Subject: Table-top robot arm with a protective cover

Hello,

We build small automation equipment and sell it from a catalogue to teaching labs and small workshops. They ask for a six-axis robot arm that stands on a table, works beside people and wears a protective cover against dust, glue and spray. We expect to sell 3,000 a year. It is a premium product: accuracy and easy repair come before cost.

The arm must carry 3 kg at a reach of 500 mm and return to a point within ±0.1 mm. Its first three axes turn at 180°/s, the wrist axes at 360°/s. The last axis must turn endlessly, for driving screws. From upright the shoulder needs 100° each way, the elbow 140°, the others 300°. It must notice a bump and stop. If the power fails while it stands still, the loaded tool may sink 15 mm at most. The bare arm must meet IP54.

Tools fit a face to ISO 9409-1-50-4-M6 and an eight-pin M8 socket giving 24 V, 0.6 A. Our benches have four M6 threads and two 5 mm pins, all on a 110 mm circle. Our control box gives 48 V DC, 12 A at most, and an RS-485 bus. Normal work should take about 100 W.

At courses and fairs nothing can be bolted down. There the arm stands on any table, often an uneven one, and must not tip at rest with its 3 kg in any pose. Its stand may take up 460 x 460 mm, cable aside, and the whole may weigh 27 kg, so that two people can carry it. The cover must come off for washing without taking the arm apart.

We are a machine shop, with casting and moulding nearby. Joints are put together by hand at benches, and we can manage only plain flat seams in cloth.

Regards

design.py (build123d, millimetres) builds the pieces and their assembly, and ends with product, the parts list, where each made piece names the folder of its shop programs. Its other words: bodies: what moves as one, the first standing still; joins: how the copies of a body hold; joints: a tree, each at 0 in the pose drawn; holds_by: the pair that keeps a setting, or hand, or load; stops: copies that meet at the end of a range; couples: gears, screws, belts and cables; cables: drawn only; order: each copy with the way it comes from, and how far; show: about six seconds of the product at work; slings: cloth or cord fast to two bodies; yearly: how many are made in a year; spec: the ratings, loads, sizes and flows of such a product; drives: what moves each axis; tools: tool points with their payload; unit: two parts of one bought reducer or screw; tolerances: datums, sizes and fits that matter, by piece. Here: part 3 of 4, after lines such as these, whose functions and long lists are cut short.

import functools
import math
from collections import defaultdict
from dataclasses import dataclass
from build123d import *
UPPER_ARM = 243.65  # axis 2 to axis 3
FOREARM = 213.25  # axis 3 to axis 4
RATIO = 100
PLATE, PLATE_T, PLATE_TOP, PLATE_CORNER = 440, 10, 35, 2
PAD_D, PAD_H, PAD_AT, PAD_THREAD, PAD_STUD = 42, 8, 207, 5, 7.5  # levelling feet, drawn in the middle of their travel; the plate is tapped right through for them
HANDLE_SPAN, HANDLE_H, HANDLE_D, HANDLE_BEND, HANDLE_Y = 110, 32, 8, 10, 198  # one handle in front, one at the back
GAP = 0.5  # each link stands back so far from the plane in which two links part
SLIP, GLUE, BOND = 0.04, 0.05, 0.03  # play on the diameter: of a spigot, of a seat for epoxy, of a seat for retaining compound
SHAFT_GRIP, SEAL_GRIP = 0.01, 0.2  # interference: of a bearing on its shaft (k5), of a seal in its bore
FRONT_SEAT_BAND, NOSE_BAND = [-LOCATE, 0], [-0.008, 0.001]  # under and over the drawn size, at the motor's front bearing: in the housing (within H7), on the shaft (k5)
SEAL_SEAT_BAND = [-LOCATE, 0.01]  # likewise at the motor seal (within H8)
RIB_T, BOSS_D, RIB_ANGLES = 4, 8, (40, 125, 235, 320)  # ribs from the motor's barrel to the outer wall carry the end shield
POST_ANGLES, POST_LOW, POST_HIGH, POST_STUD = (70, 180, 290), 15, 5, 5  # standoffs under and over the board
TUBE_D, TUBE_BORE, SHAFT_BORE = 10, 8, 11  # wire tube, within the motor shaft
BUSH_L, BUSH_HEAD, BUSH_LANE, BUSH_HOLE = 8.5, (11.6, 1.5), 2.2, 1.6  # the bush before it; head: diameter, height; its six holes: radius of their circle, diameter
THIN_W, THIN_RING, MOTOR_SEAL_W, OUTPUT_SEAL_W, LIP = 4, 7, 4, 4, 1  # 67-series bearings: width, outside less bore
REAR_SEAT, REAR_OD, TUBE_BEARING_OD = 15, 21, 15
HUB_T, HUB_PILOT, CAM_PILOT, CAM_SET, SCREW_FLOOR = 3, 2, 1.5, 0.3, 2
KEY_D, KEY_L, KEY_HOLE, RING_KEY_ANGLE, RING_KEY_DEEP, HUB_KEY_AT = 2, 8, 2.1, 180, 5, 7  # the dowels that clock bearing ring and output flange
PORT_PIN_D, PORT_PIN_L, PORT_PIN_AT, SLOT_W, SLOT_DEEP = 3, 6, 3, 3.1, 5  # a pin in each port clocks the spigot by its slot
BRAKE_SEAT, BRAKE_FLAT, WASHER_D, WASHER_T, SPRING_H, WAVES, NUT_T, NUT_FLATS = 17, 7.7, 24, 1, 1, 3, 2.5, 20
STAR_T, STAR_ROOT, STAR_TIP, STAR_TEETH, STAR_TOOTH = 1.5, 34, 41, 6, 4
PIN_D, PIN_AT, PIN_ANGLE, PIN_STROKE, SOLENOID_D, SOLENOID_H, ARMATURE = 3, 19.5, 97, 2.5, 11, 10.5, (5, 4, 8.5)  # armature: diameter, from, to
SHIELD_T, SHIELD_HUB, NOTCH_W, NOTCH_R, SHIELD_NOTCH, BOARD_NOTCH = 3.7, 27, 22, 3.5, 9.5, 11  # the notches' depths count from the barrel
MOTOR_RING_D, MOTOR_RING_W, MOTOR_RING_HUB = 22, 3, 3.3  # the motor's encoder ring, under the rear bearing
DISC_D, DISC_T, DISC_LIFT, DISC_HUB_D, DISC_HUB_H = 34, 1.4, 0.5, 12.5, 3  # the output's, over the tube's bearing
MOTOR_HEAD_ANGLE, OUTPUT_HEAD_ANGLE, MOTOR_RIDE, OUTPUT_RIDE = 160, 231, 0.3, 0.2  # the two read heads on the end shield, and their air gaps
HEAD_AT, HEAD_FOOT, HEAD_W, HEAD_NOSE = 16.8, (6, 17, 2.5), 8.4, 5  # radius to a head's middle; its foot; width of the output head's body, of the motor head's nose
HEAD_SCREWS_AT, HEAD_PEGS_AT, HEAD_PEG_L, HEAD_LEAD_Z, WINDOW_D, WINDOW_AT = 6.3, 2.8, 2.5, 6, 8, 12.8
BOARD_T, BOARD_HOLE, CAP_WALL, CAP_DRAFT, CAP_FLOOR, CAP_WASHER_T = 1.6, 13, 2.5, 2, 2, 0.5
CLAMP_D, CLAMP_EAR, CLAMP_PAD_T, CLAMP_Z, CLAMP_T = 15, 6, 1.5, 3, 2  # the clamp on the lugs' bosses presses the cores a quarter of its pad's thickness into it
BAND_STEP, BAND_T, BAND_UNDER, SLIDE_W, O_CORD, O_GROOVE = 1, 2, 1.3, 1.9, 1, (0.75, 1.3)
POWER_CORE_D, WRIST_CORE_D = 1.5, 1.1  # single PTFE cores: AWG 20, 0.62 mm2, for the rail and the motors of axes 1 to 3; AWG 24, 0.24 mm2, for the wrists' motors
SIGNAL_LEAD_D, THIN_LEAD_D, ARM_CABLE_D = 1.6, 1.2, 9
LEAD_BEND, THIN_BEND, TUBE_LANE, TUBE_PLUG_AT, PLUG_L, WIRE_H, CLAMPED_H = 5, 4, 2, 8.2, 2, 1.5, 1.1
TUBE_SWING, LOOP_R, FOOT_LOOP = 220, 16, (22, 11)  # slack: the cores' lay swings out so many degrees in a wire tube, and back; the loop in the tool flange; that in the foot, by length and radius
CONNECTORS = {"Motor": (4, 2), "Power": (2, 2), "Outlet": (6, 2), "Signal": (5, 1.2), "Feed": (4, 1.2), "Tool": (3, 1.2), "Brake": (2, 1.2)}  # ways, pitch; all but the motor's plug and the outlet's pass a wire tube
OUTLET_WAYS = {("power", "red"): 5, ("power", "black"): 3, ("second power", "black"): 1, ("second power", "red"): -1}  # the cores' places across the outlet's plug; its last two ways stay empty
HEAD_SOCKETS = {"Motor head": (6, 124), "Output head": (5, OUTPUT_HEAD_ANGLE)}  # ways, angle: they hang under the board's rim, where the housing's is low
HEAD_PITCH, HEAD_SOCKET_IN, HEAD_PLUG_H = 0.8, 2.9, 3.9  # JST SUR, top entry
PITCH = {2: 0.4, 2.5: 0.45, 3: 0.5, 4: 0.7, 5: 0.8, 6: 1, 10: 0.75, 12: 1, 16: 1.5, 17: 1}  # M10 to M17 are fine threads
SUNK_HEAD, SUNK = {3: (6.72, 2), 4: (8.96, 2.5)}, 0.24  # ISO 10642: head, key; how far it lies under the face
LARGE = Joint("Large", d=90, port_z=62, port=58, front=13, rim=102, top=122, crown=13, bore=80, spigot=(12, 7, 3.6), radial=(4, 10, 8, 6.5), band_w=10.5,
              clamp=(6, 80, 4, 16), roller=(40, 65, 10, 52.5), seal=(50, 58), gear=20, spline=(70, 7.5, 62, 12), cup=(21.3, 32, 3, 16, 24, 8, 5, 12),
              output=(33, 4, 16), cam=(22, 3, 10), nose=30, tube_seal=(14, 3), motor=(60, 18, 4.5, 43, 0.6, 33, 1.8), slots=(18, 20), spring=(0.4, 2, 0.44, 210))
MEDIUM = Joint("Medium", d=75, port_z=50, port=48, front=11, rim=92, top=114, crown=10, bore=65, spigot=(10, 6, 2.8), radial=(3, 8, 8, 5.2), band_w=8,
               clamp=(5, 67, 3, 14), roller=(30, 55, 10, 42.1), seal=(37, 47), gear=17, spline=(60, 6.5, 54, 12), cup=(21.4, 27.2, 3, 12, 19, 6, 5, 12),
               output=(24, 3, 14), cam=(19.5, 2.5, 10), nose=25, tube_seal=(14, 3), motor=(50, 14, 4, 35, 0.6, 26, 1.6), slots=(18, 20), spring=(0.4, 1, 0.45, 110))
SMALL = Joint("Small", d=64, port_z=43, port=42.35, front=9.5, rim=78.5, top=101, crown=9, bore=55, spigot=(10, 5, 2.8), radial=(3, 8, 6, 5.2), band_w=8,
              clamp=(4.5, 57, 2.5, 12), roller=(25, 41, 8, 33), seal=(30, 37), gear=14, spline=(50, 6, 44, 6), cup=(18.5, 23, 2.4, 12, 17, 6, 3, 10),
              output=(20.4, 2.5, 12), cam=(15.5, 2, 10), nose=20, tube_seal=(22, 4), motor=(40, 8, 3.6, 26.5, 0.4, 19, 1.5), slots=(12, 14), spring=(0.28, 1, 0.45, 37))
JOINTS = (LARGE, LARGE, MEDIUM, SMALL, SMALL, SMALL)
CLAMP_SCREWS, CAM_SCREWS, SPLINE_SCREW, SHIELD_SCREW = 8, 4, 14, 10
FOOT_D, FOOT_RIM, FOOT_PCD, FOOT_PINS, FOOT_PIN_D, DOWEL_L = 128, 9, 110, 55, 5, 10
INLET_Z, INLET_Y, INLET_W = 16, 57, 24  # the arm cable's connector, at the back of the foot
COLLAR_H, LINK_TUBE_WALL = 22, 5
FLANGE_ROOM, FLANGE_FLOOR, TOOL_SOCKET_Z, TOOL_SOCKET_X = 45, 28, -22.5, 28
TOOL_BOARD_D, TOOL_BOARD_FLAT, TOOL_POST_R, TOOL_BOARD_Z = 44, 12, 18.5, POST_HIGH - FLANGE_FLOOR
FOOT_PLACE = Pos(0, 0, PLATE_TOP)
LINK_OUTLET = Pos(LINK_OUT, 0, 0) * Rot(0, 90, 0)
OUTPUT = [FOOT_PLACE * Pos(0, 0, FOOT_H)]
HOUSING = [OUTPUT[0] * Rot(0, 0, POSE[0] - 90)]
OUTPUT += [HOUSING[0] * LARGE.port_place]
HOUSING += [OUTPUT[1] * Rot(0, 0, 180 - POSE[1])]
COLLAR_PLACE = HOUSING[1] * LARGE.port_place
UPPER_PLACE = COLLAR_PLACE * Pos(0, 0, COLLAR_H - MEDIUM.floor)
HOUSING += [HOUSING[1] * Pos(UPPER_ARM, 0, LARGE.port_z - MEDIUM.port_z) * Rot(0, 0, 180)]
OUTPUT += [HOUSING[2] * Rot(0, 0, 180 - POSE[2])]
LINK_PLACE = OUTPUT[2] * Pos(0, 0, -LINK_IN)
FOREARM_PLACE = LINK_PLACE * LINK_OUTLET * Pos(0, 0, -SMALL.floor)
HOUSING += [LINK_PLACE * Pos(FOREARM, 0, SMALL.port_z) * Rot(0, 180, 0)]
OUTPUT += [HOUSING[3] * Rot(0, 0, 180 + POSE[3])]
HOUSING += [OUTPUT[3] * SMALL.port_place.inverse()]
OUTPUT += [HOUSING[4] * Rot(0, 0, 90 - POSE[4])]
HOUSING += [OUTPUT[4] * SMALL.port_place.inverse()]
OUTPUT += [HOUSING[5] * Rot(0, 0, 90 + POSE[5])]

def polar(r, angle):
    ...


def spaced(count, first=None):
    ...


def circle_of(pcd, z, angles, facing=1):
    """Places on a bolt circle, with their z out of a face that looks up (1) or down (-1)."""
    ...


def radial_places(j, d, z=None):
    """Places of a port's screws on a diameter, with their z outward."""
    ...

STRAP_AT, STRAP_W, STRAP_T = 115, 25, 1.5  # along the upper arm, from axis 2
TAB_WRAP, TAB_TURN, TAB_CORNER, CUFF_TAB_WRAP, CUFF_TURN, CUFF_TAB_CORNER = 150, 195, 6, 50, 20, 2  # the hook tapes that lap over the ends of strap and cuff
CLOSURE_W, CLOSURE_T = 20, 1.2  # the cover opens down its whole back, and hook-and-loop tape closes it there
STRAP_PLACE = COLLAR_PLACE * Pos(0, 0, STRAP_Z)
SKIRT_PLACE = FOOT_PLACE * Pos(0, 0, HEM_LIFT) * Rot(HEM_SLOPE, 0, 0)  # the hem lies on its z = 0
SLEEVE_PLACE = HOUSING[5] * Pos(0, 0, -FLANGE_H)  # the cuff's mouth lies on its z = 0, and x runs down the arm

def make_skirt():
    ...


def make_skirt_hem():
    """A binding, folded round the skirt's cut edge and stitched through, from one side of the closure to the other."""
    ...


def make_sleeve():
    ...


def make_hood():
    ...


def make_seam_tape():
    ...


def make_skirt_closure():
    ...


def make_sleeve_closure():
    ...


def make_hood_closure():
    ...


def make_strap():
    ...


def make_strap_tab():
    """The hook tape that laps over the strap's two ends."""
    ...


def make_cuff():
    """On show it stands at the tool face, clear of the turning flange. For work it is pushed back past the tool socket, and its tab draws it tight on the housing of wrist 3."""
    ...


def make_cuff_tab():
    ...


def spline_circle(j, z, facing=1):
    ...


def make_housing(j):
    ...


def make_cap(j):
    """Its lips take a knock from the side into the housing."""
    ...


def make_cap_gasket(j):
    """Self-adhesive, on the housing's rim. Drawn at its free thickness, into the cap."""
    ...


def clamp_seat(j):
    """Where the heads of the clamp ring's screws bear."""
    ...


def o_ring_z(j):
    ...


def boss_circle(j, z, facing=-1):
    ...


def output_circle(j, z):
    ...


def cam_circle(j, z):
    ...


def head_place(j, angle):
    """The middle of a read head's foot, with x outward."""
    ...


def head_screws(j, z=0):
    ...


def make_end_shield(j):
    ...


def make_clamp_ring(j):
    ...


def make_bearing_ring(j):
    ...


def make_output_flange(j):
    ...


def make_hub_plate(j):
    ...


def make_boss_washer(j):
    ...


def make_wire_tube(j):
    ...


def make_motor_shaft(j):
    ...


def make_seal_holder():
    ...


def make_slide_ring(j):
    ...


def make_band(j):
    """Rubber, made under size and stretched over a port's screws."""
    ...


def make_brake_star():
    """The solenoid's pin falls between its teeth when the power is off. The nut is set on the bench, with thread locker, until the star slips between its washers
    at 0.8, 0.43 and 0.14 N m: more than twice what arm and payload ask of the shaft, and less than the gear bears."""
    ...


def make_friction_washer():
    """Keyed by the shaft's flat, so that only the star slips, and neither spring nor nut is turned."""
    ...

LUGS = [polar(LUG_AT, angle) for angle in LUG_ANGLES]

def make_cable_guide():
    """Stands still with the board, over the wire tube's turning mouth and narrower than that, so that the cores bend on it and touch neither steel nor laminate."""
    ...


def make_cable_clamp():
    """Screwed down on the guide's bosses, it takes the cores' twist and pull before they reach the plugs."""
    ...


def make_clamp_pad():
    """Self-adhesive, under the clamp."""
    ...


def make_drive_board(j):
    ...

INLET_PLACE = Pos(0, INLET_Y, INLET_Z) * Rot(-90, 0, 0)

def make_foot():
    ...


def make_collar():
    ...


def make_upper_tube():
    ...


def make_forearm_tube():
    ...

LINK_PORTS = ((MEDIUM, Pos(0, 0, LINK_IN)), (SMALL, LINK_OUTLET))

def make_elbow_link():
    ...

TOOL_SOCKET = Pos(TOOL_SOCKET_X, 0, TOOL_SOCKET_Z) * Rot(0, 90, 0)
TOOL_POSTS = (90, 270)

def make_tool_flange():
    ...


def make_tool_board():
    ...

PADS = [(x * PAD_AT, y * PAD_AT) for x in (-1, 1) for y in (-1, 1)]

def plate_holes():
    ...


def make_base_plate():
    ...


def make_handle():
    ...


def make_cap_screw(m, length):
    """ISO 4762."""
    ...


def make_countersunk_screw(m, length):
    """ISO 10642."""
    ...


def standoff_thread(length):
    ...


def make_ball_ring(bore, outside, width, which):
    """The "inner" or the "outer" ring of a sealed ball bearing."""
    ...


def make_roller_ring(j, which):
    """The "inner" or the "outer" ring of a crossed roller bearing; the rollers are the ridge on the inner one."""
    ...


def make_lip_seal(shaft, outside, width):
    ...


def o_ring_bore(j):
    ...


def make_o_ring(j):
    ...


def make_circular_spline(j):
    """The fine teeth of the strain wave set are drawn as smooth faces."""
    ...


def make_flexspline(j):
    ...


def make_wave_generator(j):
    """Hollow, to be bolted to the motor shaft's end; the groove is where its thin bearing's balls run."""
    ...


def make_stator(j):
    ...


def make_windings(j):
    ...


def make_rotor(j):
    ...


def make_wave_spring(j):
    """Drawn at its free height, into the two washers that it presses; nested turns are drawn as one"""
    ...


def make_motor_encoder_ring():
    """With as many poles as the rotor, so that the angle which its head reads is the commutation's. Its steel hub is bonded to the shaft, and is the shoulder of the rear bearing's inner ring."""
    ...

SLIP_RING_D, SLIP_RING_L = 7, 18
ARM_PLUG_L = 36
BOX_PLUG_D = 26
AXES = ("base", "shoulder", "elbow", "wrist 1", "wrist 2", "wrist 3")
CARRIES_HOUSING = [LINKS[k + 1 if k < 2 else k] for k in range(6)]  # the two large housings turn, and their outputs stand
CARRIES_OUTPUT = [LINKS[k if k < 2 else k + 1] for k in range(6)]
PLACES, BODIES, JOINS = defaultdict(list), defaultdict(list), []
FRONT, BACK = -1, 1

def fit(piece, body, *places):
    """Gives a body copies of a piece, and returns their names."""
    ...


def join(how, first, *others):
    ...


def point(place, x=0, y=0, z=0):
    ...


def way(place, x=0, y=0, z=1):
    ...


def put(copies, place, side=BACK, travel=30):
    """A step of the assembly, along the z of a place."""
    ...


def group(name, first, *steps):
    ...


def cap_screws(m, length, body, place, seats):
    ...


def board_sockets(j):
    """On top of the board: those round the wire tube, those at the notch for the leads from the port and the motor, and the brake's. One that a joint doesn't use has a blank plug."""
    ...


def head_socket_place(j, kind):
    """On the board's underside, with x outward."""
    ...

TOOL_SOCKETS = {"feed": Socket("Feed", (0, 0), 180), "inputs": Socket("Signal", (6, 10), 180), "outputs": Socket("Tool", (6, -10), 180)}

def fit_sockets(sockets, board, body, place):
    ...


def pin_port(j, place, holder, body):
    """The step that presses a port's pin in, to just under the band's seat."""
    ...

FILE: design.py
def build_joint(k):
    """Fits one joint's pieces; returns the steps that build it on the bench, the steps that close it, and its drive's copies."""
    j, axis, at, out = JOINTS[k], AXES[k], HOUSING[k], OUTPUT[k]
    fixed, output, spinning = CARRIES_HOUSING[k], CARRIES_OUTPUT[k], f"{axis} rotor"
    own = lambda piece, body, z=0: fit(f"{j.name} {piece}", body, (out if body == output else at) * Pos(0, 0, z))
    common = lambda piece, body, z: fit(piece, body, (out if body == output else at) * Pos(0, 0, z))

    housing, stator, windings = own("housing", fixed), own("stator", fixed), own("windings", fixed)
    nose = own("front bearing outer ring", fixed, j.z_bearing), own("front bearing inner ring", spinning, j.z_bearing)
    rear = common("Rear bearing outer ring", fixed, j.z_rear), common("Rear bearing inner ring", spinning, j.z_rear)
    motor_seal = fit(f"{j.name} motor seal", fixed, at * Pos(0, 0, j.z_seal + MOTOR_SEAL_W) * Rot(180, 0, 0))  # its lip faces the gear's grease
    tube_seal = fit(f"{j.name} tube seal", spinning, at * Pos(0, 0, j.z_tube_seal) * Rot(180, 0, 0))  # likewise
    holder = common("Seal holder", spinning, 0) if j.has_holder else []
    shaft, rotor, star = own("motor shaft", spinning), own("rotor", spinning), common("Brake star", f"{axis} brake", j.z_star)
    backing, lower_washer, upper_washer = (common("Friction washer", spinning, z) for z in (j.z_brake, j.z_star - WASHER_T, j.z_star + STAR_T))
    spring, nut = own("wave spring", spinning, j.z_brake + WASHER_T - j.spring[2] / 2), common("Brake nut", spinning, j.z_deck)
    shield, shield_screws = own("end shield", fixed), cap_screws(3, SHIELD_SCREW, fixed, at, circle_of(2 * j.rib_r, j.z_shield, RIB_ANGLES))
    pin_place = at * Pos(*polar(PIN_AT, PIN_ANGLE), j.z_shield)
    solenoid = fit("Brake solenoid", fixed, pin_place) + fit("Brake pin", f"{axis} pin", pin_place)
    spline, spline_screws = own("circular spline", fixed), cap_screws(3, SPLINE_SCREW, fixed, at, spline_circle(j, j.z_web))
    cam, cam_screws = own("wave generator", spinning), cap_screws(*j.cam[1:], spinning, at, cam_circle(j, j.z_cam_screws))
    tube, boss_washer, cup, hub, flange = (own(piece, output) for piece in ("wire tube", "boss washer", "flexspline", "hub plate", "output flange"))
    boss_screws = cap_screws(*j.cup[6:], output, out, boss_circle(j, j.z_heads, 1))
    ring_key = fit("Joint dowel", fixed, at * Pos(*polar(j.clamp[1] / 2, RING_KEY_ANGLE), j.front + RING_KEY_DEEP - KEY_L))
    hub_key = fit("Joint dowel", output, out * Pos(HUB_KEY_AT, 0, j.z_plate - KEY_L / 2))
    ring, o_ring, roller = own("bearing ring", fixed), own("O-ring", fixed, o_ring_z(j)), own("roller bearing outer ring", fixed) + own("roller bearing inner ring", output)
    clamp, output_seal = own("clamp ring", fixed), own("output seal", fixed, j.z_output_seal)
    clamp_screws = cap_screws(*j.clamp[2:], fixed, at, circle_of(j.clamp[1], clamp_seat(j), spaced(CLAMP_SCREWS), -1))
    output_screws, bush = cap_screws(*j.output[1:], output, out, output_circle(j, -SCREW_FLOOR)), fit("Cable bush", output, at * Pos(0, 0, -SCREW_FLOOR))
    guide = common("Tube bearing outer ring", fixed, j.z_guide), common("Tube bearing inner ring", output, j.z_guide)
    motor_ring, disc = own("encoder ring", spinning, j.z_ring), common("Encoder disc", output, j.z_encoder)
    motor_head_place = at * head_place(j, MOTOR_HEAD_ANGLE)
    motor_head, output_head = fit("Motor read head", fixed, motor_head_place), fit("Output read head", fixed, at * head_place(j, OUTPUT_HEAD_ANGLE))
    heads_screws = cap_screws(2, 6, fixed, at, head_screws(j, HEAD_FOOT[2]))
    posts = lambda z: [at * place for place in circle_of(2 * j.post_r, z, POST_ANGLES)]
    low_posts, board, high_posts = fit("Long standoff", fixed, *posts(j.z_shield)), own("drive board", fixed, j.z_board), fit("Short standoff", fixed, *posts(j.z_top))
    sockets = fit_sockets(board_sockets(j), board, fixed, at * Pos(0, 0, j.z_board))
    head_sockets = [fit(f"{kind} connector", fixed, at * Pos(0, 0, j.z_board) * head_socket_place(j, kind)) for kind in HEAD_SOCKETS]
    gasket, cap = fit(f"{j.name} cap gasket", fixed, at * j.rim_plane.location), own("cap", fixed)
    washers = fit("Sealing washer", fixed, *posts(j.z_post + CAP_FLOOR))
    lid_screws = cap_screws(2.5, 6, fixed, at, circle_of(2 * j.post_r, j.z_post + CAP_FLOOR + CAP_WASHER_T, POST_ANGLES))

    join("press", housing, motor_seal, ring_key)
    join("press", shaft, nose[1], rear[1])
    join("press", holder or shaft, tube_seal)
    join("press", clamp, output_seal)
    join("press", hub, roller[1:])
    join("press", flange, bush)
    join("press", tube, guide[1], disc)
    join("glue", housing, nose[0], stator, gasket)
    join("glue", shield, rear[0], guide[0])
    join("glue", shaft, rotor, nut, motor_ring)
    join("glue", hub, tube, hub_key)
    join("solder", board, *head_sockets)

    # While the shaft is pressed into the front bearing, a sleeve backs that one's inner ring from the front; the motor seal follows.
    # The gear is built round its output bearing, meshed, and only then slid over the wave generator while the motor is turned slowly; a cone on the wire tube opens the tube seal's lip.
    bench = [group(f"{axis} shaft", shaft, *(put(piece, at, BACK, 60) for piece in (rotor, backing, spring, lower_washer, star, upper_washer, nut, motor_ring, rear[0] + rear[1]))),
             group(f"{axis} shield", shield, put(solenoid, at), put(motor_head, motor_head_place * Rot(0, 90, 0)), put(output_head, at), put(heads_screws, at)),
             group(f"{axis} hub", hub, put(hub_key, at, FRONT), put(roller, at, FRONT)),
             group(f"{axis} gear", ring, put(o_ring, at, BACK, 40), put([f"@{axis} hub"], at, FRONT), *(put(piece, at, BACK, 45) for piece in (cup, boss_washer, boss_screws, spline, spline_screws, tube))),
             group(f"{axis} clamp ring", clamp, put(output_seal, at)),
             group(f"{axis} board", board, put(sockets, at), put(sum(head_sockets, []), at, FRONT)),
             group(f"{axis} joint", housing, pin_port(j, at * j.port_place, housing, fixed), put(ring_key, at, FRONT),
                   *(put(piece, at, BACK, 80) for piece in (nose[0] + nose[1], stator + windings, [f"@{axis} shaft"], [f"@{axis} shield"], shield_screws)),
                   *(put(piece, at, FRONT, 60) for piece in (motor_seal, *((cam, holder, cam_screws, tube_seal) if holder else (tube_seal, cam, cam_screws)))),
                   put([f"@{axis} gear"], at, FRONT, j.z_post + 20), *(put(piece, at, FRONT, 45) for piece in ([f"@{axis} clamp ring"], clamp_screws, flange, output_screws)),
                   *(put(piece, at) for piece in (guide[0] + guide[1], disc, low_posts, [f"@{axis} board"], high_posts)))]
    if k == 5:
        case, brushes = common("Slip ring case", fixed, j.z_top), common("Slip ring rotor", output, j.z_top)
        join("press", board, case)
        join("glue", tube, brushes)
        bench[-1]["steps"] += [put(case + brushes, at), put(bush, at, FRONT)]
    else:  # the harness is threaded after the guide, plugged, and then gripped at both ends of the tube
        trumpet, lid, pad = common("Cable guide", fixed, j.z_top), common("Cable clamp", fixed, j.z_top + CLAMP_Z), common("Clamp pad", fixed, j.z_top + CLAMP_Z - CLAMP_PAD_T)
        pinch_screws = fit("Tapping screw", fixed, *(at * Pos(*lug, j.z_top + CLAMP_Z + CLAMP_T) for lug in LUGS))
        join("glue", board, trumpet)
        join("glue", lid, pad)
        bench.insert(-1, group(f"{axis} cable clamp", lid, put(pad, at, FRONT)))
        bench[-1]["steps"] += [*(put(piece, at) for piece in (trumpet, [f"@{axis} cable clamp"], pinch_screws)), put(bush, at, FRONT)]
    return bench, [put(piece, at, BACK, 40) for piece in (gasket, cap, washers, lid_screws)], {"motor": stator + rotor, "gear": cam + cup, "clutch": upper_washer + star, "solenoid": solenoid}


def close_port(j, place, body):
    """The steps that screw a spigot fast in a port and stretch the band over the screws."""
    m, length = j.radial[:2]
    seats = [place * seat for seat in radial_places(j, j.step_d - 2 * SUNK)]
    screws = fit(f"Countersunk screw M{m}x{length}", body, *seats)
    band = fit(f"{j.name} band", body, place * Pos(0, 0, -GAP - j.step_w))
    return [*(put([screw], seat, BACK, length + 3) for screw, seat in zip(screws, seats)), {"put": band, "in_place": "opened"}]


def build_stand():
    at = Pos(0, 0, PLATE_TOP - PLATE_T)
    plate, pads = fit("Base plate", "frame", at), fit("Levelling foot", "frame", *(Pos(x, y) for x, y in PADS))
    handle, handle_screws = fit("Handle", "frame", *(FOOT_PLACE * Pos(0, y * HANDLE_Y) for y in (-1, 1))), cap_screws(4, 20, "frame", at, plate_holes()["handle"].places)
    dowels = fit("Dowel", "frame", *(FOOT_PLACE * Pos(x, 0, -DOWEL_L / 2) for x in (-FOOT_PINS, FOOT_PINS)))
    foot, bolts = fit("Foot", "frame", FOOT_PLACE), cap_screws(6, 16, "frame", FOOT_PLACE, circle_of(FOOT_PCD, FOOT_RIM, spaced(4)))
    inlet = FOOT_PLACE * INLET_PLACE
    socket, plug = fit("Inlet socket", "frame", inlet), fit("Arm cable plug", "frame", inlet)
    join("press", plate, dowels[:1], dowels[1:])
    return [{"put": plate}, put(pads, at, FRONT), put(handle, at), put(handle_screws, at, FRONT), put(dowels, at), put(foot, at), put(bolts, at, BACK, 60), put(socket, inlet), put(plug, inlet),
            pin_port(LARGE, OUTPUT[0], foot, "frame"), put(fit("Control box plug", "frame", BOX_PLUG_PLACE), at)]


def build_tool_flange():
    at = OUTPUT[5]
    posts = lambda z: circle_of(2 * TOOL_POST_R, z, TOOL_POSTS)
    flange, socket = fit("Tool flange", "flange", at), fit("Tool socket", "flange", at * TOOL_SOCKET)
    standoffs, board_place = fit("Short standoff", "flange", *(at * place for place in posts(-FLANGE_FLOOR))), at * Pos(0, 0, TOOL_BOARD_Z)
    board, screws = fit("Tool board", "flange", board_place), cap_screws(2.5, 5, "flange", at, posts(TOOL_BOARD_Z + BOARD_T))
    sockets = fit_sockets(TOOL_SOCKETS, board, "flange", board_place)
    return [group("tool board", board, put(sockets, at)),
            group("tool flange", flange, pin_port(SMALL, at, flange, "flange"), put(socket, at * TOOL_SOCKET), put(standoffs, at), put(["@tool board"], at), put(screws, at))]


def build_arm():
    """From the foot outward: each spigot goes into its port, with its slot over the pin, and is screwed fast there."""
    upper_port, tube_end = COLLAR_PLACE * Pos(0, 0, COLLAR_H), HOUSING[2] * MEDIUM.port_place
    link_port, forearm_end = LINK_PLACE * LINK_OUTLET, HOUSING[3] * SMALL.port_place
    turning_port = lambda k: close_port(JOINTS[k], OUTPUT[k], CARRIES_OUTPUT[k])
    ring = lambda k: fit(f"{JOINTS[k].name} slide ring", CARRIES_OUTPUT[k], OUTPUT[k])
    collar, link = fit("Collar", "upper arm", COLLAR_PLACE), fit("Elbow link", "forearm", LINK_PLACE)
    return [put(ring(0), OUTPUT[0]), put(["@base joint"], OUTPUT[0]), *turning_port(0),
            put(ring(1), OUTPUT[1]), put(["@shoulder joint"], OUTPUT[1]), *turning_port(1),
            put(collar, COLLAR_PLACE), *close_port(LARGE, COLLAR_PLACE, "upper arm"), pin_port(MEDIUM, upper_port, collar, "upper arm"),
            put(fit("Upper tube", "upper arm", UPPER_PLACE), UPPER_PLACE), *close_port(MEDIUM, upper_port, "upper arm"),
            put(["@elbow joint"], UPPER_PLACE), *close_port(MEDIUM, tube_end, "upper arm"),
            group("elbow link", link, *(pin_port(j, LINK_PLACE * place, link, "forearm") for j, place in LINK_PORTS), put(ring(2), OUTPUT[2])),
            put(["@elbow link"], OUTPUT[2], FRONT), *turning_port(2),
            put(fit("Forearm tube", "forearm", FOREARM_PLACE), FOREARM_PLACE), *close_port(SMALL, link_port, "forearm"),
            put(["@wrist 1 joint"], FOREARM_PLACE), *close_port(SMALL, forearm_end, "forearm"),
            *(step for k, name in ((3, "@wrist 2 joint"), (4, "@wrist 3 joint"), (5, "@tool flange")) for step in (put(ring(k), OUTPUT[k], FRONT), put([name], OUTPUT[k], FRONT), *turning_port(k)))]


def build_cover():
    """Three lengths of cloth, sewn into one that opens at the back: over base and shoulder, over the elbow, and over the wrist."""
    skirt, sleeve = fit("Cover skirt", "upper arm", SKIRT_PLACE), fit("Cover sleeve", "forearm", SLEEVE_PLACE)
    tape, hood = fit("Seam tape", "forearm", SLEEVE_PLACE), fit("Cover hood", "wrist 2 link", SLEEVE_PLACE)
    hem = fit("Cover skirt hem", "upper arm", SKIRT_PLACE)
    closures = fit("Skirt closure", "upper arm", SKIRT_PLACE), fit("Sleeve closure", "forearm", SLEEVE_PLACE), fit("Hood closure", "wrist 2 link", SLEEVE_PLACE)
    strap_place, cuff_place = STRAP_PLACE * Pos(0, 0, -STRAP_W / 2) * Rot(0, 0, TAB_TURN), SLEEVE_PLACE * Rot(0, 0, CUFF_TURN)
    strap, tab = fit("Strap", "upper arm", strap_place), fit("Strap tab", "upper arm", strap_place * Rot(0, 0, -TAB_WRAP / 2))
    cuff, cuff_tab = fit("Cuff", "wrist 2 link", cuff_place), fit("Cuff tab", "wrist 2 link", cuff_place * Rot(0, 0, -CUFF_TAB_WRAP / 2))
    join("sew", skirt, sleeve, strap, hem, closures[0])
    join("sew", tape, sleeve, hood)
    join("sew", closures[1], sleeve, strap)
    join("sew", hood, cuff, closures[2])
    for band, its_tab in ((strap, tab), (cuff, cuff_tab)):
        join("sew", band, its_tab)  # sewn on one end, and hooked on the other once that is pulled tight
    join("rests", hem, ["Base plate-1"])
    # The cover is sewn first, hung on the flange by its cuff, laid round the arm and closed down its back; here its lengths go on in turn
    return [*({"put": piece, "in_place": "opened"} for piece in (skirt, sleeve, tape, hood, cuff)), *({"put": piece, "in_place": "wound"} for piece in (hem, *closures, cuff_tab, strap, tab))]


# The arm cable is 6 m long; only its first bow is drawn
BOX_PLUG_PLACE = Pos(170, 370, BOX_PLUG_D / 2) * Rot(0, 0, 35) * Rot(0, 90, 0)
BENCH, CLOSING, DRIVES = zip(*(build_joint(k) for k in range(6)))
ORDER = [*(step for steps in BENCH for step in steps), *build_tool_flange(), *build_stand(), *build_arm(), *(step for steps in CLOSING for step in steps), *build_cover()]


# ---------------------------------------------------------------- cables but for the arm cable
def stop(body, place, at, heading):
    return [body, point(place, *at), way(place, *heading)]


def backward(stops):
    return [[body, at, [-c for c in heading]] for body, at, heading in stops[::-1]]


def into_socket(body, board, socket, y=0):
    """Upright past the board's edge, and over into a socket, y aside from its middle."""
    at, bend, run = board * socket.place, socket.bend, socket.run
    return [stop(body, at, (-bend - run, y, socket.height - bend), (0, 0, 1)), *(stop(body, at, (x, y, socket.height), (1, 0, 0)) for x in sorted({-run, 0}))]


def onto_board(k, socket, y=0):
    return into_socket(CARRIES_HOUSING[k], HOUSING[k] * Pos(0, 0, JOINTS[k].z_board), board_sockets(JOINTS[k])[socket], y)


def riser_of(j, socket, y):
    """Where a core stands upright under its socket."""
    socket = board_sockets(j)[socket]
    return Vector(socket.riser) + Vector(polar(y, socket.heading + 90))


@dataclass(frozen=True)
class Core:
    """One strand of the harness, which is finished with its plugs before it is threaded."""

    lead: str
    y: float  # its place across the plug
    hole: float  # the angle of its hole in a cable bush
    d: float
    colour: str

CORES = (Core("power", 1, 210, POWER_CORE_D, "red"), Core("power", -1, 150, POWER_CORE_D, "black"), Core("signal", 0, 90, SIGNAL_LEAD_D, "grey"),
         Core("second power", 1, 30, POWER_CORE_D, "red"), Core("second power", -1, 330, POWER_CORE_D, "black"))
BUSH_MOUTH = -SCREW_FLOOR - BUSH_HEAD[1]


def in_lane(body, place, core, z=0):
    """A core's place in a bundle that runs up the z of a place."""
    return stop(body, place, (*polar(BUSH_LANE, core.hole), z), (0, 0, 1))


def through_tube(k, core):
    """Through the bush in a joint's output, its wire tube and the guide, to its board. The lay's swing is 1.7 to 2.1 mm of slack, of which the joint's whole turn takes 1 to 1.2."""
    j, at, body = JOINTS[k], HOUSING[k], CARRIES_HOUSING[k]
    low = BUSH_L - SCREW_FLOOR
    free, swing = j.z_top + CLAMPED_H - LEAD_BEND - low, []
    for phase in range(60, 360, 60):
        cos, sin = polar(TUBE_SWING / 2, phase)
        lean = BUSH_LANE * math.radians(sin) * math.tau / free
        swing.append(stop(body, at * Rot(0, 0, core.hole + TUBE_SWING / 2 - cos), (BUSH_LANE, 0, low + free * phase / 360), (0, lean, 1)))
    return [*(in_lane(CARRIES_OUTPUT[k], at, core, z) for z in (BUSH_MOUTH, low)), *swing, *onto_board(k, f"tube {core.lead}", core.y)]


def through_port(k, core):
    """From a joint's own port, up the cable way beside its motor and through the notches of end shield and board."""
    j = JOINTS[k]
    entry = ("port power", OUTLET_WAYS[core.lead, core.colour]) if j is LARGE and core.lead != "signal" else (f"port {core.lead}", core.y)
    foot = riser_of(j, *entry)
    return [stop(CARRIES_HOUSING[k], HOUSING[k], (foot.X, foot.Y, j.port_z + j.port - j.way_r - 2), (0, 0, 1)), *onto_board(k, *entry)]


def through_foot(core):
    """From the inlet, in a loop that lets the base joint be held over the foot while it is threaded."""
    (length, r), tail = FOOT_LOOP, INLET_Y - 15
    path = ((tail, 0, 90), (-length, 0, 90), (-length - r, r, 0), (-length, 2 * r, -90), (-r, 2 * r, -90), (0, 3 * r, 0))
    return [in_lane("frame", FOOT_PLACE * Pos(0, y, INLET_Z + z) * Rot(tilt, 0, 0), core) for y, z, tilt in path]


def harness(core):
    """One core's lengths, from the inlet to wrist 3; the second power lead ends at the shoulder."""
    yield through_foot(core) + through_tube(0, core)
    yield backward(through_port(0, core)) + through_tube(1, core)
    if core.lead != "second power":
        in_upper_arm = [in_lane("upper arm", COLLAR_PLACE, core, z) for z in (BUSH_MOUTH, UPPER_ARM - LARGE.port - MEDIUM.port - BUSH_MOUTH)]
        in_forearm = [in_lane("forearm", LINK_PLACE * Rot(0, turn, 180), core, z) for turn, z in ((-90, SMALL.port + BUSH_MOUTH - FOREARM), (-90, -25), (0, 25))]
        yield backward(through_port(1, core)) + in_upper_arm + through_port(2, core)
        yield backward(in_forearm + through_tube(2, core)) + through_port(3, core)
        yield from (backward(through_tube(k, core)) + through_port(k + 1, core) for k in (3, 4))


def motor_cores(k):
    """Three phases and the stack's earth: out under the brake, then up the cable way."""
    j, (ways, pitch) = JOINTS[k], CONNECTORS["Motor"]
    r, z = j.motor[0] / 2 - j.motor[6], j.z_barrel + 2
    for across in (pitch * (n - (ways - 1) / 2) for n in range(ways)):
        x, y, _ = riser_of(j, "motor", across)
        path = (((math.sqrt(r * r - y * y), y, z), (1, 0, 0)), ((x - LEAD_BEND, y, z), (1, 0, 0)), ((x, y, z + LEAD_BEND), (0, 0, 1)))
        yield [*(stop(CARRIES_HOUSING[k], HOUSING[k], *one) for one in path), *onto_board(k, "motor", across)]


def head_leads(k):
    """From each read head up to its socket."""
    j, at, body = JOINTS[k], HOUSING[k], CARRIES_HOUSING[k]
    plug = lambda kind: Pos(0, 0, j.z_board - HEAD_PLUG_H) * head_socket_place(j, kind)
    upright = lambda place: stop(body, at * place, (0, 0, 0), (0, 0, 1))
    start, end = head_place(j, MOTOR_HEAD_ANGLE) * Pos(1, 0, HEAD_FOOT[2]), plug("Motor head")
    across = Vector(*tuple(end.position - start.position)[:2]).normalized()
    bend = (across + Vector(0, 0, 1)) * THIN_BEND
    yield [upright(start), *(stop(body, at, tuple(p), tuple(across)) for p in (start.position + bend, end.position - bend)), upright(end)]
    yield [stop(body, at * head_place(j, OUTPUT_HEAD_ANGLE), (HEAD_FOOT[0] / 2, 0, HEAD_LEAD_Z), (1, 0, 0)), upright(plug("Output head"))]


def brake_lead(k):
    """Over the end shield to the notch in the board's rim."""
    j, start = JOINTS[k], Vector(polar(PIN_AT, PIN_ANGLE))
    heading = (Vector(board_sockets(j)["brake"].riser) - start).normalized()
    start += heading * SOLENOID_D / 2
    return [stop(CARRIES_HOUSING[k], HOUSING[k], (start.X, start.Y, j.z_shield + 4.5), tuple(heading)), *onto_board(k, "brake")]


def tool_leads():
    """Through the slip ring to the tool board, by a loop that lets the flange be held 90 mm off while it is plugged; and from the tool socket to that board, in two leads whose plugs pass the socket's hole."""
    at, slip_ring, feed = OUTPUT[5], HOUSING[5] * Pos(0, 0, SMALL.z_top), board_sockets(SMALL)["tool feed"]
    board, lane = at * Pos(0, 0, TOOL_BOARD_Z), CORES[2]
    plug = lambda name: into_socket("flange", board, TOOL_SOCKETS[name])[-1]
    yield [stop("wrist 2 link", slip_ring * Rot(0, 0, feed.heading), (SLIP_RING_D / 2, 0, feed.height), (1, 0, 0)), onto_board(5, "tool feed")[-1]]
    top = BUSH_MOUTH - LEAD_BEND
    loop = [stop("flange", at * Rot(0, 0, angle), (LOOP_R, 0, top - angle / 90), (0, 1, 0)) for angle in range(45, 360, 90)]
    yield [stop("flange", slip_ring, (0, 0, -SLIP_RING_L), (0, 0, -1)), *backward([in_lane("flange", HOUSING[5], lane, z) for z in (BUSH_MOUTH, BUSH_L - SCREW_FLOOR)]),
           stop("flange", at, (BUSH_LANE + LEAD_BEND, 0, top), (1, 0, 0)), *loop, stop("flange", at, (BUSH_LANE + LEAD_BEND, 0, top - 7), (-1, 0, -0.4)), plug("feed")]
    for name, side in (("inputs", 1), ("outputs", -1)):
        yield [stop("flange", at * TOOL_SOCKET, (-3, side, -10), (0, 0, -1)), stop("flange", board, (9, 5.5 * side, 6), (-0.7, 0.7 * side, 0)), plug(name)]


def cable(d, colour, stops):
    return {"d": d, "finish": f"{colour} plastic", "through": stops}


def all_cables():
    world = Location()
    arm_cable = [stop("frame", FOOT_PLACE * INLET_PLACE, (0, 0, ARM_PLUG_L), (0, 0, 1)), stop("frame", world, (14, 148, 63), (0.25, 0.85, 0.5)), stop("frame", world, (36, 200, 104), (0.45, 0.75, 0.5)),
                 stop("frame", world, (78, 262, 111), (0.5, 0.8, -0.3)), stop("frame", BOX_PLUG_PLACE, (0, 0, 0), (0, 0, 1))]
    return [cable(ARM_CABLE_D, "#d2cbb4", arm_cable), *(cable(core.d, core.colour, run) for core in CORES for run in harness(core)), *(cable(SIGNAL_LEAD_D, "grey", run) for run in tool_leads()),
            *(cable(WRIST_CORE_D if j is SMALL else POWER_CORE_D, "orange", run) for k, j in enumerate(JOINTS) for run in motor_cores(k)),
            *(cable(THIN_LEAD_D, "red", brake_lead(k)) for k in range(6)), *(cable(THIN_LEAD_D, "grey", run) for k in range(6) for run in head_leads(k))]


# ---------------------------------------------------------------- the list of pieces
def made(name, material, finish):
    return {name: {"folder": name.lower().replace(" ", "_"), "material": material, "finish": finish}}


def bought(name, material, finish, grams, **more):
    return {"bought": name, "material": material, "finish": finish, "grams": grams, **more}


def thread(male, d, start, end):
    return {"male": male, "d": d, "pitch": PITCH[d], "from": [0, 0, start], "to": [0, 0, end]}


def ball_bearing(piece, number, bore, outside, width, grams, play="C3"):
    name = f"ball bearing {number}-2RS {play}, {bore} x {outside} x {width}"
    return {f"{piece} {ring} ring": bought(name, "bearing steel", "ground steel", round(grams * share, 1)) for ring, share in (("outer", 0.6), ("inner", 0.4))}


def standoff(length):
    return bought(f"male-female hexagon standoff M2.5 x {length}, 5 across flats, brass", "brass", "brass", round(0.19 * length, 1),
                  threads=[thread(True, 2.5, 0, -POST_STUD), thread(False, 2.5, length, length - standoff_thread(length))])


# Motor: N m all day, amperes then, rpm; gear: N m; joint: rated and peak N m, degrees a second; grams of stator, windings, rotor; of spline, cup, cam; of the roller rings; of the front bearing
RATINGS = {LARGE: {"motor": (0.8, 6, 3000), "gear": 40, "joint": (40, 56, 180), "grams": (170, 57, 90, 105, 52, 80, 88, 62, 8.3)},
           MEDIUM: {"motor": (0.42, 4.4, 3800), "gear": 24, "joint": (24, 28, 180), "grams": (69.3, 43, 48.8, 75, 30, 45, 70.7, 49.3, 7)},
           SMALL: {"motor": (0.1, 1.8, 6000), "gear": 7.8, "joint": (7, 12, 360), "grams": (38.5, 21, 22.4, 45, 18, 27, 29, 21, 5.7)}}


def joint_pieces(j):
    torque, amps, rpm = RATINGS[j]["motor"]
    stack, copper, magnets, spline, cup, cam, outer, inner, front = RATINGS[j]["grams"]
    motor = f"frameless torque motor {j.motor[0]} x {j.motor[1]}, bore {j.motor[5]}, 48 V, {torque} N m at {amps} A, {rpm} rpm"
    gear = f"strain wave reducer, hollow cup component set {j.gear}, {RATIO} to 1, {RATINGS[j]['gear']} N m"
    roller = "crossed roller bearing {} x {} x {}, split outer ring".format(*j.roller)
    sheet, turns, squeeze, newtons = j.spring
    spring = f"wave spring washer {BRAKE_SEAT} x {WASHER_D} x {sheet}, {f'{turns} nested turns, ' * (turns > 1)}{WAVES} waves, {SPRING_H + squeeze:g} high, {newtons} N at {SPRING_H}"
    ring = f"magnetic encoder ring {REAR_SEAT} E7 x {MOTOR_RING_D} x {MOTOR_RING_HUB}, {j.slots[1]} poles, radial"
    seal = lambda shaft, outside, width: bought(f"rotary shaft seal {shaft} x {outside} x {width}, springless, nbr", "rubber NBR", "black rubber", round(shaft / 15, 1))
    pieces = {"stator": bought(motor, "laminated silicon steel", "steel", stack), "windings": bought(motor, "copper, potted", "copper", copper),
              "rotor": bought(motor, "steel ring with neodymium magnets", "nickel", magnets),
              "circular spline": bought(gear, "cast iron", "grey steel", spline), "flexspline": bought(gear, "alloy steel", "bright steel", cup), "wave generator": bought(gear, "bearing steel", "bright steel", cam),
              "roller bearing outer ring": bought(roller, "bearing steel", "ground steel", outer), "roller bearing inner ring": bought(roller, "bearing steel", "ground steel", inner),
              **ball_bearing("front bearing", 6700 + j.nose // 5, j.nose, j.nose + THIN_RING, THIN_W, front),
              "motor seal": seal(j.nose, j.nose + THIN_RING, MOTOR_SEAL_W), "tube seal": seal(TUBE_D, *j.tube_seal), "output seal": seal(*j.seal, OUTPUT_SEAL_W),
              "O-ring": {"bought": f"ORING {o_ring_bore(j):g}x{O_CORD}"},
              "wave spring": bought(spring, "spring steel", "bright steel", round(1.7 * sheet * turns, 2), flexible=True), "encoder ring": bought(ring, "steel with bonded ferrite", "dark grey plastic", 3.9)}
    listed = {f"{j.name} {piece}": entry for piece, entry in pieces.items()}
    for piece, material, finish in (("housing", "aluminium A356", "light grey paint"), ("cap", "PC-ABS", "#7fb0d4 plastic"), ("cap gasket", "foam", "black rubber"),
                                    ("clamp ring", "aluminium 6061-T6", "aluminium"), ("bearing ring", "aluminium 6061-T6", "aluminium"), ("output flange", "aluminium 7075-T6", "aluminium"),
                                    ("hub plate", "alloy steel 42CrMo4", "steel"), ("boss washer", "alloy steel 42CrMo4", "steel"), ("wire tube", "stainless steel 304", "stainless steel"),
                                    ("motor shaft", "alloy steel 42CrMo4", "bright steel"), ("end shield", "aluminium 6061-T6", "aluminium"), ("drive board", "FR4", "green"),
                                    ("slide ring", "PTFE", "white plastic"), ("band", "rubber EPDM", "black rubber")):
        listed |= made(f"{j.name} {piece}", material, finish)
    return listed


def front_bearing_seats(j):
    """Both are held close, since this bearing centres the wave generator; the same boring head cuts the motor seal's seat."""
    seat = lambda d, z, band: {"at": [d / 2, 0, round(z + THIN_W / 2, 2)], "size": band}
    return {f"{j.name} housing": {"features": [seat(j.front_seat, j.z_bearing, FRONT_SEAT_BAND), seat(j.front_seat, j.z_seal, SEAL_SEAT_BAND)]},
            f"{j.name} motor shaft": {"features": [seat(j.nose + SHAFT_GRIP, j.z_bearing, NOSE_BAND)]}}


def all_pieces():
    solenoid, slip_ring = "tubular pull solenoid 11 x 10.5 with spring and pin, 24 V, 1.5 W, stroke 2.5", "capsule slip ring 7 mm with rubber collar and two stop lugs, 4 ways, 60 V, 2 A"
    pieces = joint_pieces(LARGE) | joint_pieces(MEDIUM) | joint_pieces(SMALL)
    for entry in (("Cable guide", "PA6", "white plastic"), ("Cable clamp", "PA6", "white plastic"), ("Clamp pad", "rubber EPDM", "black rubber"),
                  ("Seal holder", "aluminium 7075-T6", "aluminium"), ("Brake star", "steel C45", "blackened steel"), ("Friction washer", "phosphor bronze", "bronze"),
                  ("Foot", "aluminium A356", "light grey paint"), ("Collar", "aluminium 6061-T6", "aluminium"), ("Upper tube", "aluminium 6061-T6", "aluminium"),
                  ("Elbow link", "aluminium A356", "light grey paint"), ("Forearm tube", "aluminium 6061-T6", "aluminium"), ("Tool flange", "aluminium 6061-T6", "aluminium"),
                  ("Tool board", "FR4", "green"), ("Base plate", "mild steel S235", "black paint"), ("Handle", "stainless steel 304", "chrome"),
                  ("Cover skirt", "fabric", "#d2102c fabric"), ("Cover sleeve", "fabric", "#d2102c fabric"), ("Cover hood", "fabric", "#d2102c fabric"), ("Cuff", "fabric", "white fabric"),
                  ("Cuff tab", "fabric", "white fabric"), ("Seam tape", "fabric", "#d2102c fabric"), ("Strap", "fabric", "black fabric"), ("Strap tab", "fabric", "black fabric")):
        pieces |= made(*entry)
    pieces |= ball_bearing("Rear bearing", 6702, REAR_SEAT, REAR_OD, THIN_W, 3.4) | ball_bearing("Tube bearing", 6700, TUBE_D, TUBE_BEARING_OD, THIN_W, 1.9, "CN")
    pieces |= {name: {"bought": f"{'ISO4762' if name.startswith('Cap') else 'ISO10642'} {name.split()[-1]}"} for name in PLACES if " screw M" in name}
    for length, grams in (("Skirt", 3), ("Sleeve", 2.5), ("Hood", 2.5)):
        pieces[f"{length} closure"] = bought(f"hook-and-loop tape {CLOSURE_W} wide, sew-on, low profile, cut to length", "fabric", "#d2102c fabric", grams)
    for kind, (ways, _) in HEAD_SOCKETS.items():
        pieces[f"{kind} connector"] = bought(f"keyed board socket with plug, top entry, {HEAD_PITCH} mm pitch, {ways} ways, 30 V, 0.5 A", "PA66 and tinned copper", "white plastic", 0.1)
    for kind, (ways, pitch) in CONNECTORS.items():
        rating, colour = ("150 V, 6.5 A", "black") if pitch == 2 else ("50 V, 2 A", "white")
        pieces[f"{kind} connector"] = bought(f"latching board socket with plug, {pitch} mm pitch, {ways} ways, {rating}", "PA66 and tinned copper", f"{colour} plastic", round(0.06 * ways * pitch, 2))
    return pieces | {
        "Sealing washer": bought(f"sealing washer 2.5 x 5 x {CAP_WASHER_T}, polyamide, captive", "PA66", "white plastic", 0.01),
        "Brake nut": bought(f"hex lock nut M{BRAKE_SEAT}x1, {NUT_FLATS} across flats, {NUT_T} high", "steel", "zinc steel", 2.3, threads=[thread(False, BRAKE_SEAT, NUT_T, 0)]),
        "Brake solenoid": bought(solenoid, "steel and copper", "zinc steel", 6, threads=[thread(True, 6, 0, 0.3 - SHIELD_T)]), "Brake pin": bought(solenoid, "hardened steel", "bright steel", 0.7),
        "Cable bush": bought(f"slit multi-hole cable grommet for a bore of {TUBE_D}, six holes of {BUSH_HOLE}, nbr", "rubber NBR", "black rubber", 0.9),
        "Cover skirt hem": bought("fold-over binding tape 30 wide, sew-on, cut to length", "fabric", "#d2102c fabric", 4),
        "Encoder disc": bought(f"absolute magnetic encoder ring {DISC_D} on a hub, bore {TUBE_D} N7, axial", "stainless steel with bonded ferrite", "dark grey plastic", 7.5),
        "Output read head": bought("read head for an absolute magnetic encoder ring, 19 bits, SPI, 5 V, 0.13 A, with lead", "aluminium and epoxy", "black plastic", 1.6),
        "Motor read head": bought("magnetic commutation encoder read head, MA732, filter 1 ms, SPI, 3.3 V, 0.015 A, with lead", "PBT and epoxy", "black plastic", 0.5),
        "Tapping screw": {"bought": "TAPPING 2.2x6.5"}, "Joint dowel": {"bought": f"ISO2338 {KEY_D}x{KEY_L}"}, "Port pin": {"bought": f"ISO2338 {PORT_PIN_D}x{PORT_PIN_L}"},
        "Long standoff": standoff(POST_LOW), "Short standoff": standoff(POST_HIGH), "Dowel": {"bought": f"ISO2338 {FOOT_PIN_D}x{DOWEL_L}"},
        "Slip ring case": bought(slip_ring, "plastic and gold wire", "black plastic", 2), "Slip ring rotor": bought(slip_ring, "plastic and gold rings", "black plastic", 0.6),
        "Tool socket": bought("circular connector M8 A, 8 pins, panel, 30 V, 1.5 A", "brass", "nickel", 6, threads=[thread(True, 10, 0, -10)]),
        "Inlet socket": bought("circular connector M12 Y, hybrid, panel, 50 V, 2 pins of 12 A and 4 of 0.5 A", "brass", "nickel", 18, threads=[thread(True, 16, 0, -15), thread(False, 12, 4, -6)]),
        "Arm cable plug": bought("circular plug M12 Y, hybrid, moulded on, 50 V, 2 pins of 12 A and 4 of 0.5 A", "TPU and brass", "black plastic", 22, threads=[thread(True, 12, 4, -5)]),
        "Control box plug": bought("circular plug M23, 6 pins, 28 A", "zinc", "nickel", 90),
        "Levelling foot": bought(f"levelling foot M{PAD_THREAD}, base {PAD_D}, polyurethane pad, with lock nut", "steel and polyurethane", "#d9bd2e plastic", 24,
                                 threads=[thread(True, PAD_THREAD, PLATE_TOP - PLATE_T, PLATE_TOP - PLATE_T + PAD_STUD)])}


if __name__ == "__main__":
    assembly = Compound(children=[
        *[at * make_skirt() for at in PLACES["Cover skirt"]],  # Cover skirt
        *[at * make_sleeve() for at in PLACES["Cover sleeve"]],  # Cover sleeve
        *[at * make_hood() for at in PLACES["Cover hood"]],  # Cover hood
        *[at * make_stator(LARGE) for at in PLACES["Large stator"]],  # Large stator
        *[at * make_windings(LARGE) for at in PLACES["Large windings"]],  # Large windings
        *[at * make_rotor(LARGE) for at in PLACES["Large rotor"]],  # Large rotor
        *[at * make_circular_spline(LARGE) for at in PLACES["Large circular spline"]],  # Large circular spline
        *[at * make_flexspline(LARGE) for at in PLACES["Large flexspline"]],  # Large flexspline
        *[at * make_wave_generator(LARGE) for at in PLACES["Large wave generator"]],  # Large wave generator
        *[at * make_roller_ring(LARGE, "outer") for at in PLACES["Large roller bearing outer ring"]],  # Large roller bearing outer ring
        *[at * make_roller_ring(LARGE, "inner") for at in PLACES["Large roller bearing inner ring"]],  # Large roller bearing inner ring
        *[at * make_ball_ring(LARGE.nose, LARGE.nose + THIN_RING, THIN_W, "outer") for at in PLACES["Large front bearing outer ring"]],  # Large front bearing outer ring
        *[at * make_ball_ring(LARGE.nose, LARGE.nose + THIN_RING, THIN_W, "inner") for at in PLACES["Large front bearing inner ring"]],  # Large front bearing inner ring
        *[at * make_lip_seal(LARGE.track, LARGE.nose + THIN_RING, MOTOR_SEAL_W) for at in PLACES["Large motor seal"]],  # Large motor seal
        *[at * make_lip_seal(TUBE_D - BOND, *LARGE.tube_seal) for at in PLACES["Large tube seal"]],  # Large tube seal
        *[at * make_lip_seal(*LARGE.seal, OUTPUT_SEAL_W) for at in PLACES["Large output seal"]],  # Large output seal
        *[at * make_o_ring(LARGE) for at in PLACES["Large O-ring"]],  # Large O-ring
        *[at * make_wave_spring(LARGE) for at in PLACES["Large wave spring"]],  # Large wave spring
        *[at * make_motor_encoder_ring() for at in PLACES["Large encoder ring"]],  # Large encoder ring
        *[at * make_housing(LARGE) for at in PLACES["Large housing"]],  # Large housing
        *[at * make_cap(LARGE) for at in PLACES["Large cap"]],  # Large cap
        *[at * make_cap_gasket(LARGE) for at in PLACES["Large cap gasket"]],  # Large cap gasket
        *[at * make_clamp_ring(LARGE) for at in PLACES["Large clamp ring"]],  # Large clamp ring
        *[at * make_bearing_ring(LARGE) for at in PLACES["Large bearing ring"]],  # Large bearing ring
        *[at * make_output_flange(LARGE) for at in PLACES["Large output flange"]],  # Large output flange
        *[at * make_hub_plate(LARGE) for at in PLACES["Large hub plate"]],  # Large hub plate
        *[at * make_boss_washer(LARGE) for at in PLACES["Large boss washer"]],  # Large boss washer
        *[at * make_wire_tube(LARGE) for at in PLACES["Large wire tube"]],  # Large wire tube
        *[at * make_motor_shaft(LARGE) for at in PLACES["Large motor shaft"]],  # Large motor shaft
        *[at * make_end_shield(LARGE) for at in PLACES["Large end shield"]],  # Large end shield
        *[at * make_drive_board(LARGE) for at in PLACES["Large drive board"]],  # Large drive board
        *[at * make_slide_ring(LARGE) for at in PLACES["Large slide ring"]],  # Large slide ring
        *[at * make_band(LARGE) for at in PLACES["Large band"]],  # Large band
        *[at * make_stator(MEDIUM) for at in PLACES["Medium stator"]],  # Medium stator
        *[at * make_windings(MEDIUM) for at in PLACES["Medium windings"]],  # Medium windings
        *[at * make_rotor(MEDIUM) for at in PLACES["Medium rotor"]],  # Medium rotor
        *[at * make_circular_spline(MEDIUM) for at in PLACES["Medium circular spline"]],  # Medium circular spline
        *[at * make_flexspline(MEDIUM) for at in PLACES["Medium flexspline"]],  # Medium flexspline
        *[at * make_wave_generator(MEDIUM) for at in PLACES["Medium wave generator"]],  # Medium wave generator
        *[at * make_roller_ring(MEDIUM, "outer") for at in PLACES["Medium roller bearing outer ring"]],  # Medium roller bearing outer ring
        *[at * make_roller_ring(MEDIUM, "inner") for at in PLACES["Medium roller bearing inner ring"]],  # Medium roller bearing inner ring
        *[at * make_ball_ring(MEDIUM.nose, MEDIUM.nose + THIN_RING, THIN_W, "outer") for at in PLACES["Medium front bearing outer ring"]],  # Medium front bearing outer ring
        *[at * make_ball_ring(MEDIUM.nose, MEDIUM.nose + THIN_RING, THIN_W, "inner") for at in PLACES["Medium front bearing inner ring"]],  # Medium front bearing inner ring
        *[at * make_lip_seal(MEDIUM.track, MEDIUM.nose + THIN_RING, MOTOR_SEAL_W) for at in PLACES["Medium motor seal"]],  # Medium motor seal
        *[at * make_lip_seal(TUBE_D - BOND, *MEDIUM.tube_seal) for at in PLACES["Medium tube seal"]],  # Medium tube seal
        *[at * make_lip_seal(*MEDIUM.seal, OUTPUT_SEAL_W) for at in PLACES["Medium output seal"]],  # Medium output seal
        *[at * make_o_ring(MEDIUM) for at in PLACES["Medium O-ring"]],  # Medium O-ring
        *[at * make_wave_spring(MEDIUM) for at in PLACES["Medium wave spring"]],  # Medium wave spring
        *[at * make_motor_encoder_ring() for at in PLACES["Medium encoder ring"]],  # Medium encoder ring
        *[at * make_housing(MEDIUM) for at in PLACES["Medium housing"]],  # Medium housing
        *[at * make_cap(MEDIUM) for at in PLACES["Medium cap"]],  # Medium cap
        *[at * make_cap_gasket(MEDIUM) for at in PLACES["Medium cap gasket"]],  # Medium cap gasket
        *[at * make_clamp_ring(MEDIUM) for at in PLACES["Medium clamp ring"]],  # Medium clamp ring
        *[at * make_bearing_ring(MEDIUM) for at in PLACES["Medium bearing ring"]],  # Medium bearing ring
        *[at * make_output_flange(MEDIUM) for at in PLACES["Medium output flange"]],  # Medium output flange
        *[at * make_hub_plate(MEDIUM) for at in PLACES["Medium hub plate"]],  # Medium hub plate
        *[at * make_boss_washer(MEDIUM) for at in PLACES["Medium boss washer"]],  # Medium boss washer
        *[at * make_wire_tube(MEDIUM) for at in PLACES["Medium wire tube"]],  # Medium wire tube
        *[at * make_motor_shaft(MEDIUM) for at in PLACES["Medium motor shaft"]],  # Medium motor shaft
        *[at * make_end_shield(MEDIUM) for at in PLACES["Medium end shield"]],  # Medium end shield
        *[at * make_drive_board(MEDIUM) for at in PLACES["Medium drive board"]],  # Medium drive board
        *[at * make_slide_ring(MEDIUM) for at in PLACES["Medium slide ring"]],  # Medium slide ring
        *[at * make_band(MEDIUM) for at in PLACES["Medium band"]],  # Medium band
        *[at * make_stator(SMALL) for at in PLACES["Small stator"]],  # Small stator
        *[at * make_windings(SMALL) for at in PLACES["Small windings"]],  # Small windings
        *[at * make_rotor(SMALL) for at in PLACES["Small rotor"]],  # Small rotor
        *[at * make_circular_spline(SMALL) for at in PLACES["Small circular spline"]],  # Small circular spline
        *[at * make_flexspline(SMALL) for at in PLACES["Small flexspline"]],  # Small flexspline
        *[at * make_wave_generator(SMALL) for at in PLACES["Small wave generator"]],  # Small wave generator
        *[at * make_roller_ring(SMALL, "outer") for at in PLACES["Small roller bearing outer ring"]],  # Small roller bearing outer ring
        *[at * make_roller_ring(SMALL, "inner") for at in PLACES["Small roller bearing inner ring"]],  # Small roller bearing inner ring
        *[at * make_ball_ring(SMALL.nose, SMALL.nose + THIN_RING, THIN_W, "outer") for at in PLACES["Small front bearing outer ring"]],  # Small front bearing outer ring
        *[at * make_ball_ring(SMALL.nose, SMALL.nose + THIN_RING, THIN_W, "inner") for at in PLACES["Small front bearing inner ring"]],  # Small front bearing inner ring
        *[at * make_lip_seal(SMALL.track, SMALL.nose + THIN_RING, MOTOR_SEAL_W) for at in PLACES["Small motor seal"]],  # Small motor seal
        *[at * make_lip_seal(TUBE_D - BOND, *SMALL.tube_seal) for at in PLACES["Small tube seal"]],  # Small tube seal
        *[at * make_lip_seal(*SMALL.seal, OUTPUT_SEAL_W) for at in PLACES["Small output seal"]],  # Small output seal
        *[at * make_o_ring(SMALL) for at in PLACES["Small O-ring"]],  # Small O-ring
        *[at * make_wave_spring(SMALL) for at in PLACES["Small wave spring"]],  # Small wave spring
        *[at * make_motor_encoder_ring() for at in PLACES["Small encoder ring"]],  # Small encoder ring
        *[at * make_housing(SMALL) for at in PLACES["Small housing"]],  # Small housing
        *[at * make_cap(SMALL) for at in PLACES["Small cap"]],  # Small cap
        *[at * make_cap_gasket(SMALL) for at in PLACES["Small cap gasket"]],  # Small cap gasket
        *[at * make_clamp_ring(SMALL) for at in PLACES["Small clamp ring"]],  # Small clamp ring
        *[at * make_bearing_ring(SMALL) for at in PLACES["Small bearing ring"]],  # Small bearing ring
        *[at * make_output_flange(SMALL) for at in PLACES["Small output flange"]],  # Small output flange
        *[at * make_hub_plate(SMALL) for at in PLACES["Small hub plate"]],  # Small hub plate
        *[at * make_boss_washer(SMALL) for at in PLACES["Small boss washer"]],  # Small boss washer
        *[at * make_wire_tube(SMALL) for at in PLACES["Small wire tube"]],  # Small wire tube
        *[at * make_motor_shaft(SMALL) for at in PLACES["Small motor shaft"]],  # Small motor shaft
        *[at * make_end_shield(SMALL) for at in PLACES["Small end shield"]],  # Small end shield
        *[at * make_drive_board(SMALL) for at in PLACES["Small drive board"]],  # Small drive board
        *[at * make_slide_ring(SMALL) for at in PLACES["Small slide ring"]],  # Small slide ring
        *[at * make_band(SMALL) for at in PLACES["Small band"]],  # Small band
        *[at * make_seal_holder() for at in PLACES["Seal holder"]],  # Seal holder
        *[at * make_cable_guide() for at in PLACES["Cable guide"]],  # Cable guide
        *[at * make_cable_clamp() for at in PLACES["Cable clamp"]],  # Cable clamp
        *[at * make_clamp_pad() for at in PLACES["Clamp pad"]],  # Clamp pad
        *[at * make_brake_star() for at in PLACES["Brake star"]],  # Brake star
        *[at * make_friction_washer() for at in PLACES["Friction washer"]],  # Friction washer
        *[at * make_foot() for at in PLACES["Foot"]],  # Foot
        *[at * make_collar() for at in PLACES["Collar"]],  # Collar
        *[at * make_upper_tube() for at in PLACES["Upper tube"]],  # Upper tube
        *[at * make_elbow_link() for at in PLACES["Elbow link"]],  # Elbow link
        *[at * make_forearm_tube() for at in PLACES["Forearm tube"]],  # Forearm tube
        *[at * make_tool_flange() for at in PLACES["Tool flange"]],  # Tool flange
        *[at * make_tool_board() for at in PLACES["Tool board"]],  # Tool board
        *[at * make_base_plate() for at in PLACES["Base plate"]],  # Base plate
        *[at * make_handle() for at in PLACES["Handle"]],  # Handle
        *[at * make_cuff() for at in PLACES["Cuff"]],  # Cuff
        *[at * make_cuff_tab() for at in PLACES["Cuff tab"]],  # Cuff tab
        *[at * make_seam_tape() for at in PLACES["Seam tape"]],  # Seam tape
        *[at * make_strap() for at in PLACES["Strap"]],  # Strap
        *[at * make_strap_tab() for at in PLACES["Strap tab"]],  # Strap tab
        *[at * make_ball_ring(REAR_SEAT, REAR_OD, THIN_W, "outer") for at in PLACES["Rear bearing outer ring"]],  # Rear bearing outer ring
        *[at * make_ball_ring(REAR_SEAT, REAR_OD, THIN_W, "inner") for at in PLACES["Rear bearing inner ring"]],  # Rear bearing inner ring
        *[at * make_ball_ring(TUBE_D, TUBE_BEARING_OD, THIN_W, "outer") for at in PLACES["Tube bearing outer ring"]],  # Tube bearing outer ring
        *[at * make_ball_ring(TUBE_D, TUBE_BEARING_OD, THIN_W, "inner") for at in PLACES["Tube bearing inner ring"]],  # Tube bearing inner ring
        *[at * make_cap_screw(3, 10) for at in PLACES["Cap screw M3x10"]],  # Cap screw M3x10
        *[at * make_cap_screw(3, 14) for at in PLACES["Cap screw M3x14"]],  # Cap screw M3x14
        *[at * make_cap_screw(5, 12) for at in PLACES["Cap screw M5x12"]],  # Cap screw M5x12
        *[at * make_cap_screw(4, 16) for at in PLACES["Cap screw M4x16"]],  # Cap screw M4x16
        *[at * make_cap_screw(2.5, 6) for at in PLACES["Cap screw M2.5x6"]],  # Cap screw M2.5x6
        *[at * make_cap_screw(2.5, 10) for at in PLACES["Cap screw M2.5x10"]],  # Cap screw M2.5x10
        *[at * make_cap_screw(2, 6) for at in PLACES["Cap screw M2x6"]],  # Cap screw M2x6
        *[at * make_cap_screw(2, 10) for at in PLACES["Cap screw M2x10"]],  # Cap screw M2x10
        *[at * make_cap_screw(2.5, 12) for at in PLACES["Cap screw M2.5x12"]],  # Cap screw M2.5x12
        *[at * make_cap_screw(2.5, 5) for at in PLACES["Cap screw M2.5x5"]],  # Cap screw M2.5x5
        *[at * make_cap_screw(4, 20) for at in PLACES["Cap screw M4x20"]],  # Cap screw M4x20
        *[at * make_cap_screw(6, 16) for at in PLACES["Cap screw M6x16"]],  # Cap screw M6x16
        *[at * make_countersunk_screw(4, 10) for at in PLACES["Countersunk screw M4x10"]],  # Countersunk screw M4x10
        *[at * make_countersunk_screw(3, 8) for at in PLACES["Countersunk screw M3x8"]],  # Countersunk screw M3x8
        *[at * make_skirt_hem() for at in PLACES["Cover skirt hem"]],  # Cover skirt hem
        *[at * make_skirt_closure() for at in PLACES["Skirt closure"]],  # Skirt closure
        *[at * make_sleeve_closure() for at in PLACES["Sleeve closure"]],  # Sleeve closure
        *[at * make_hood_closure() for at in PLACES["Hood closure"]],  # Hood closure
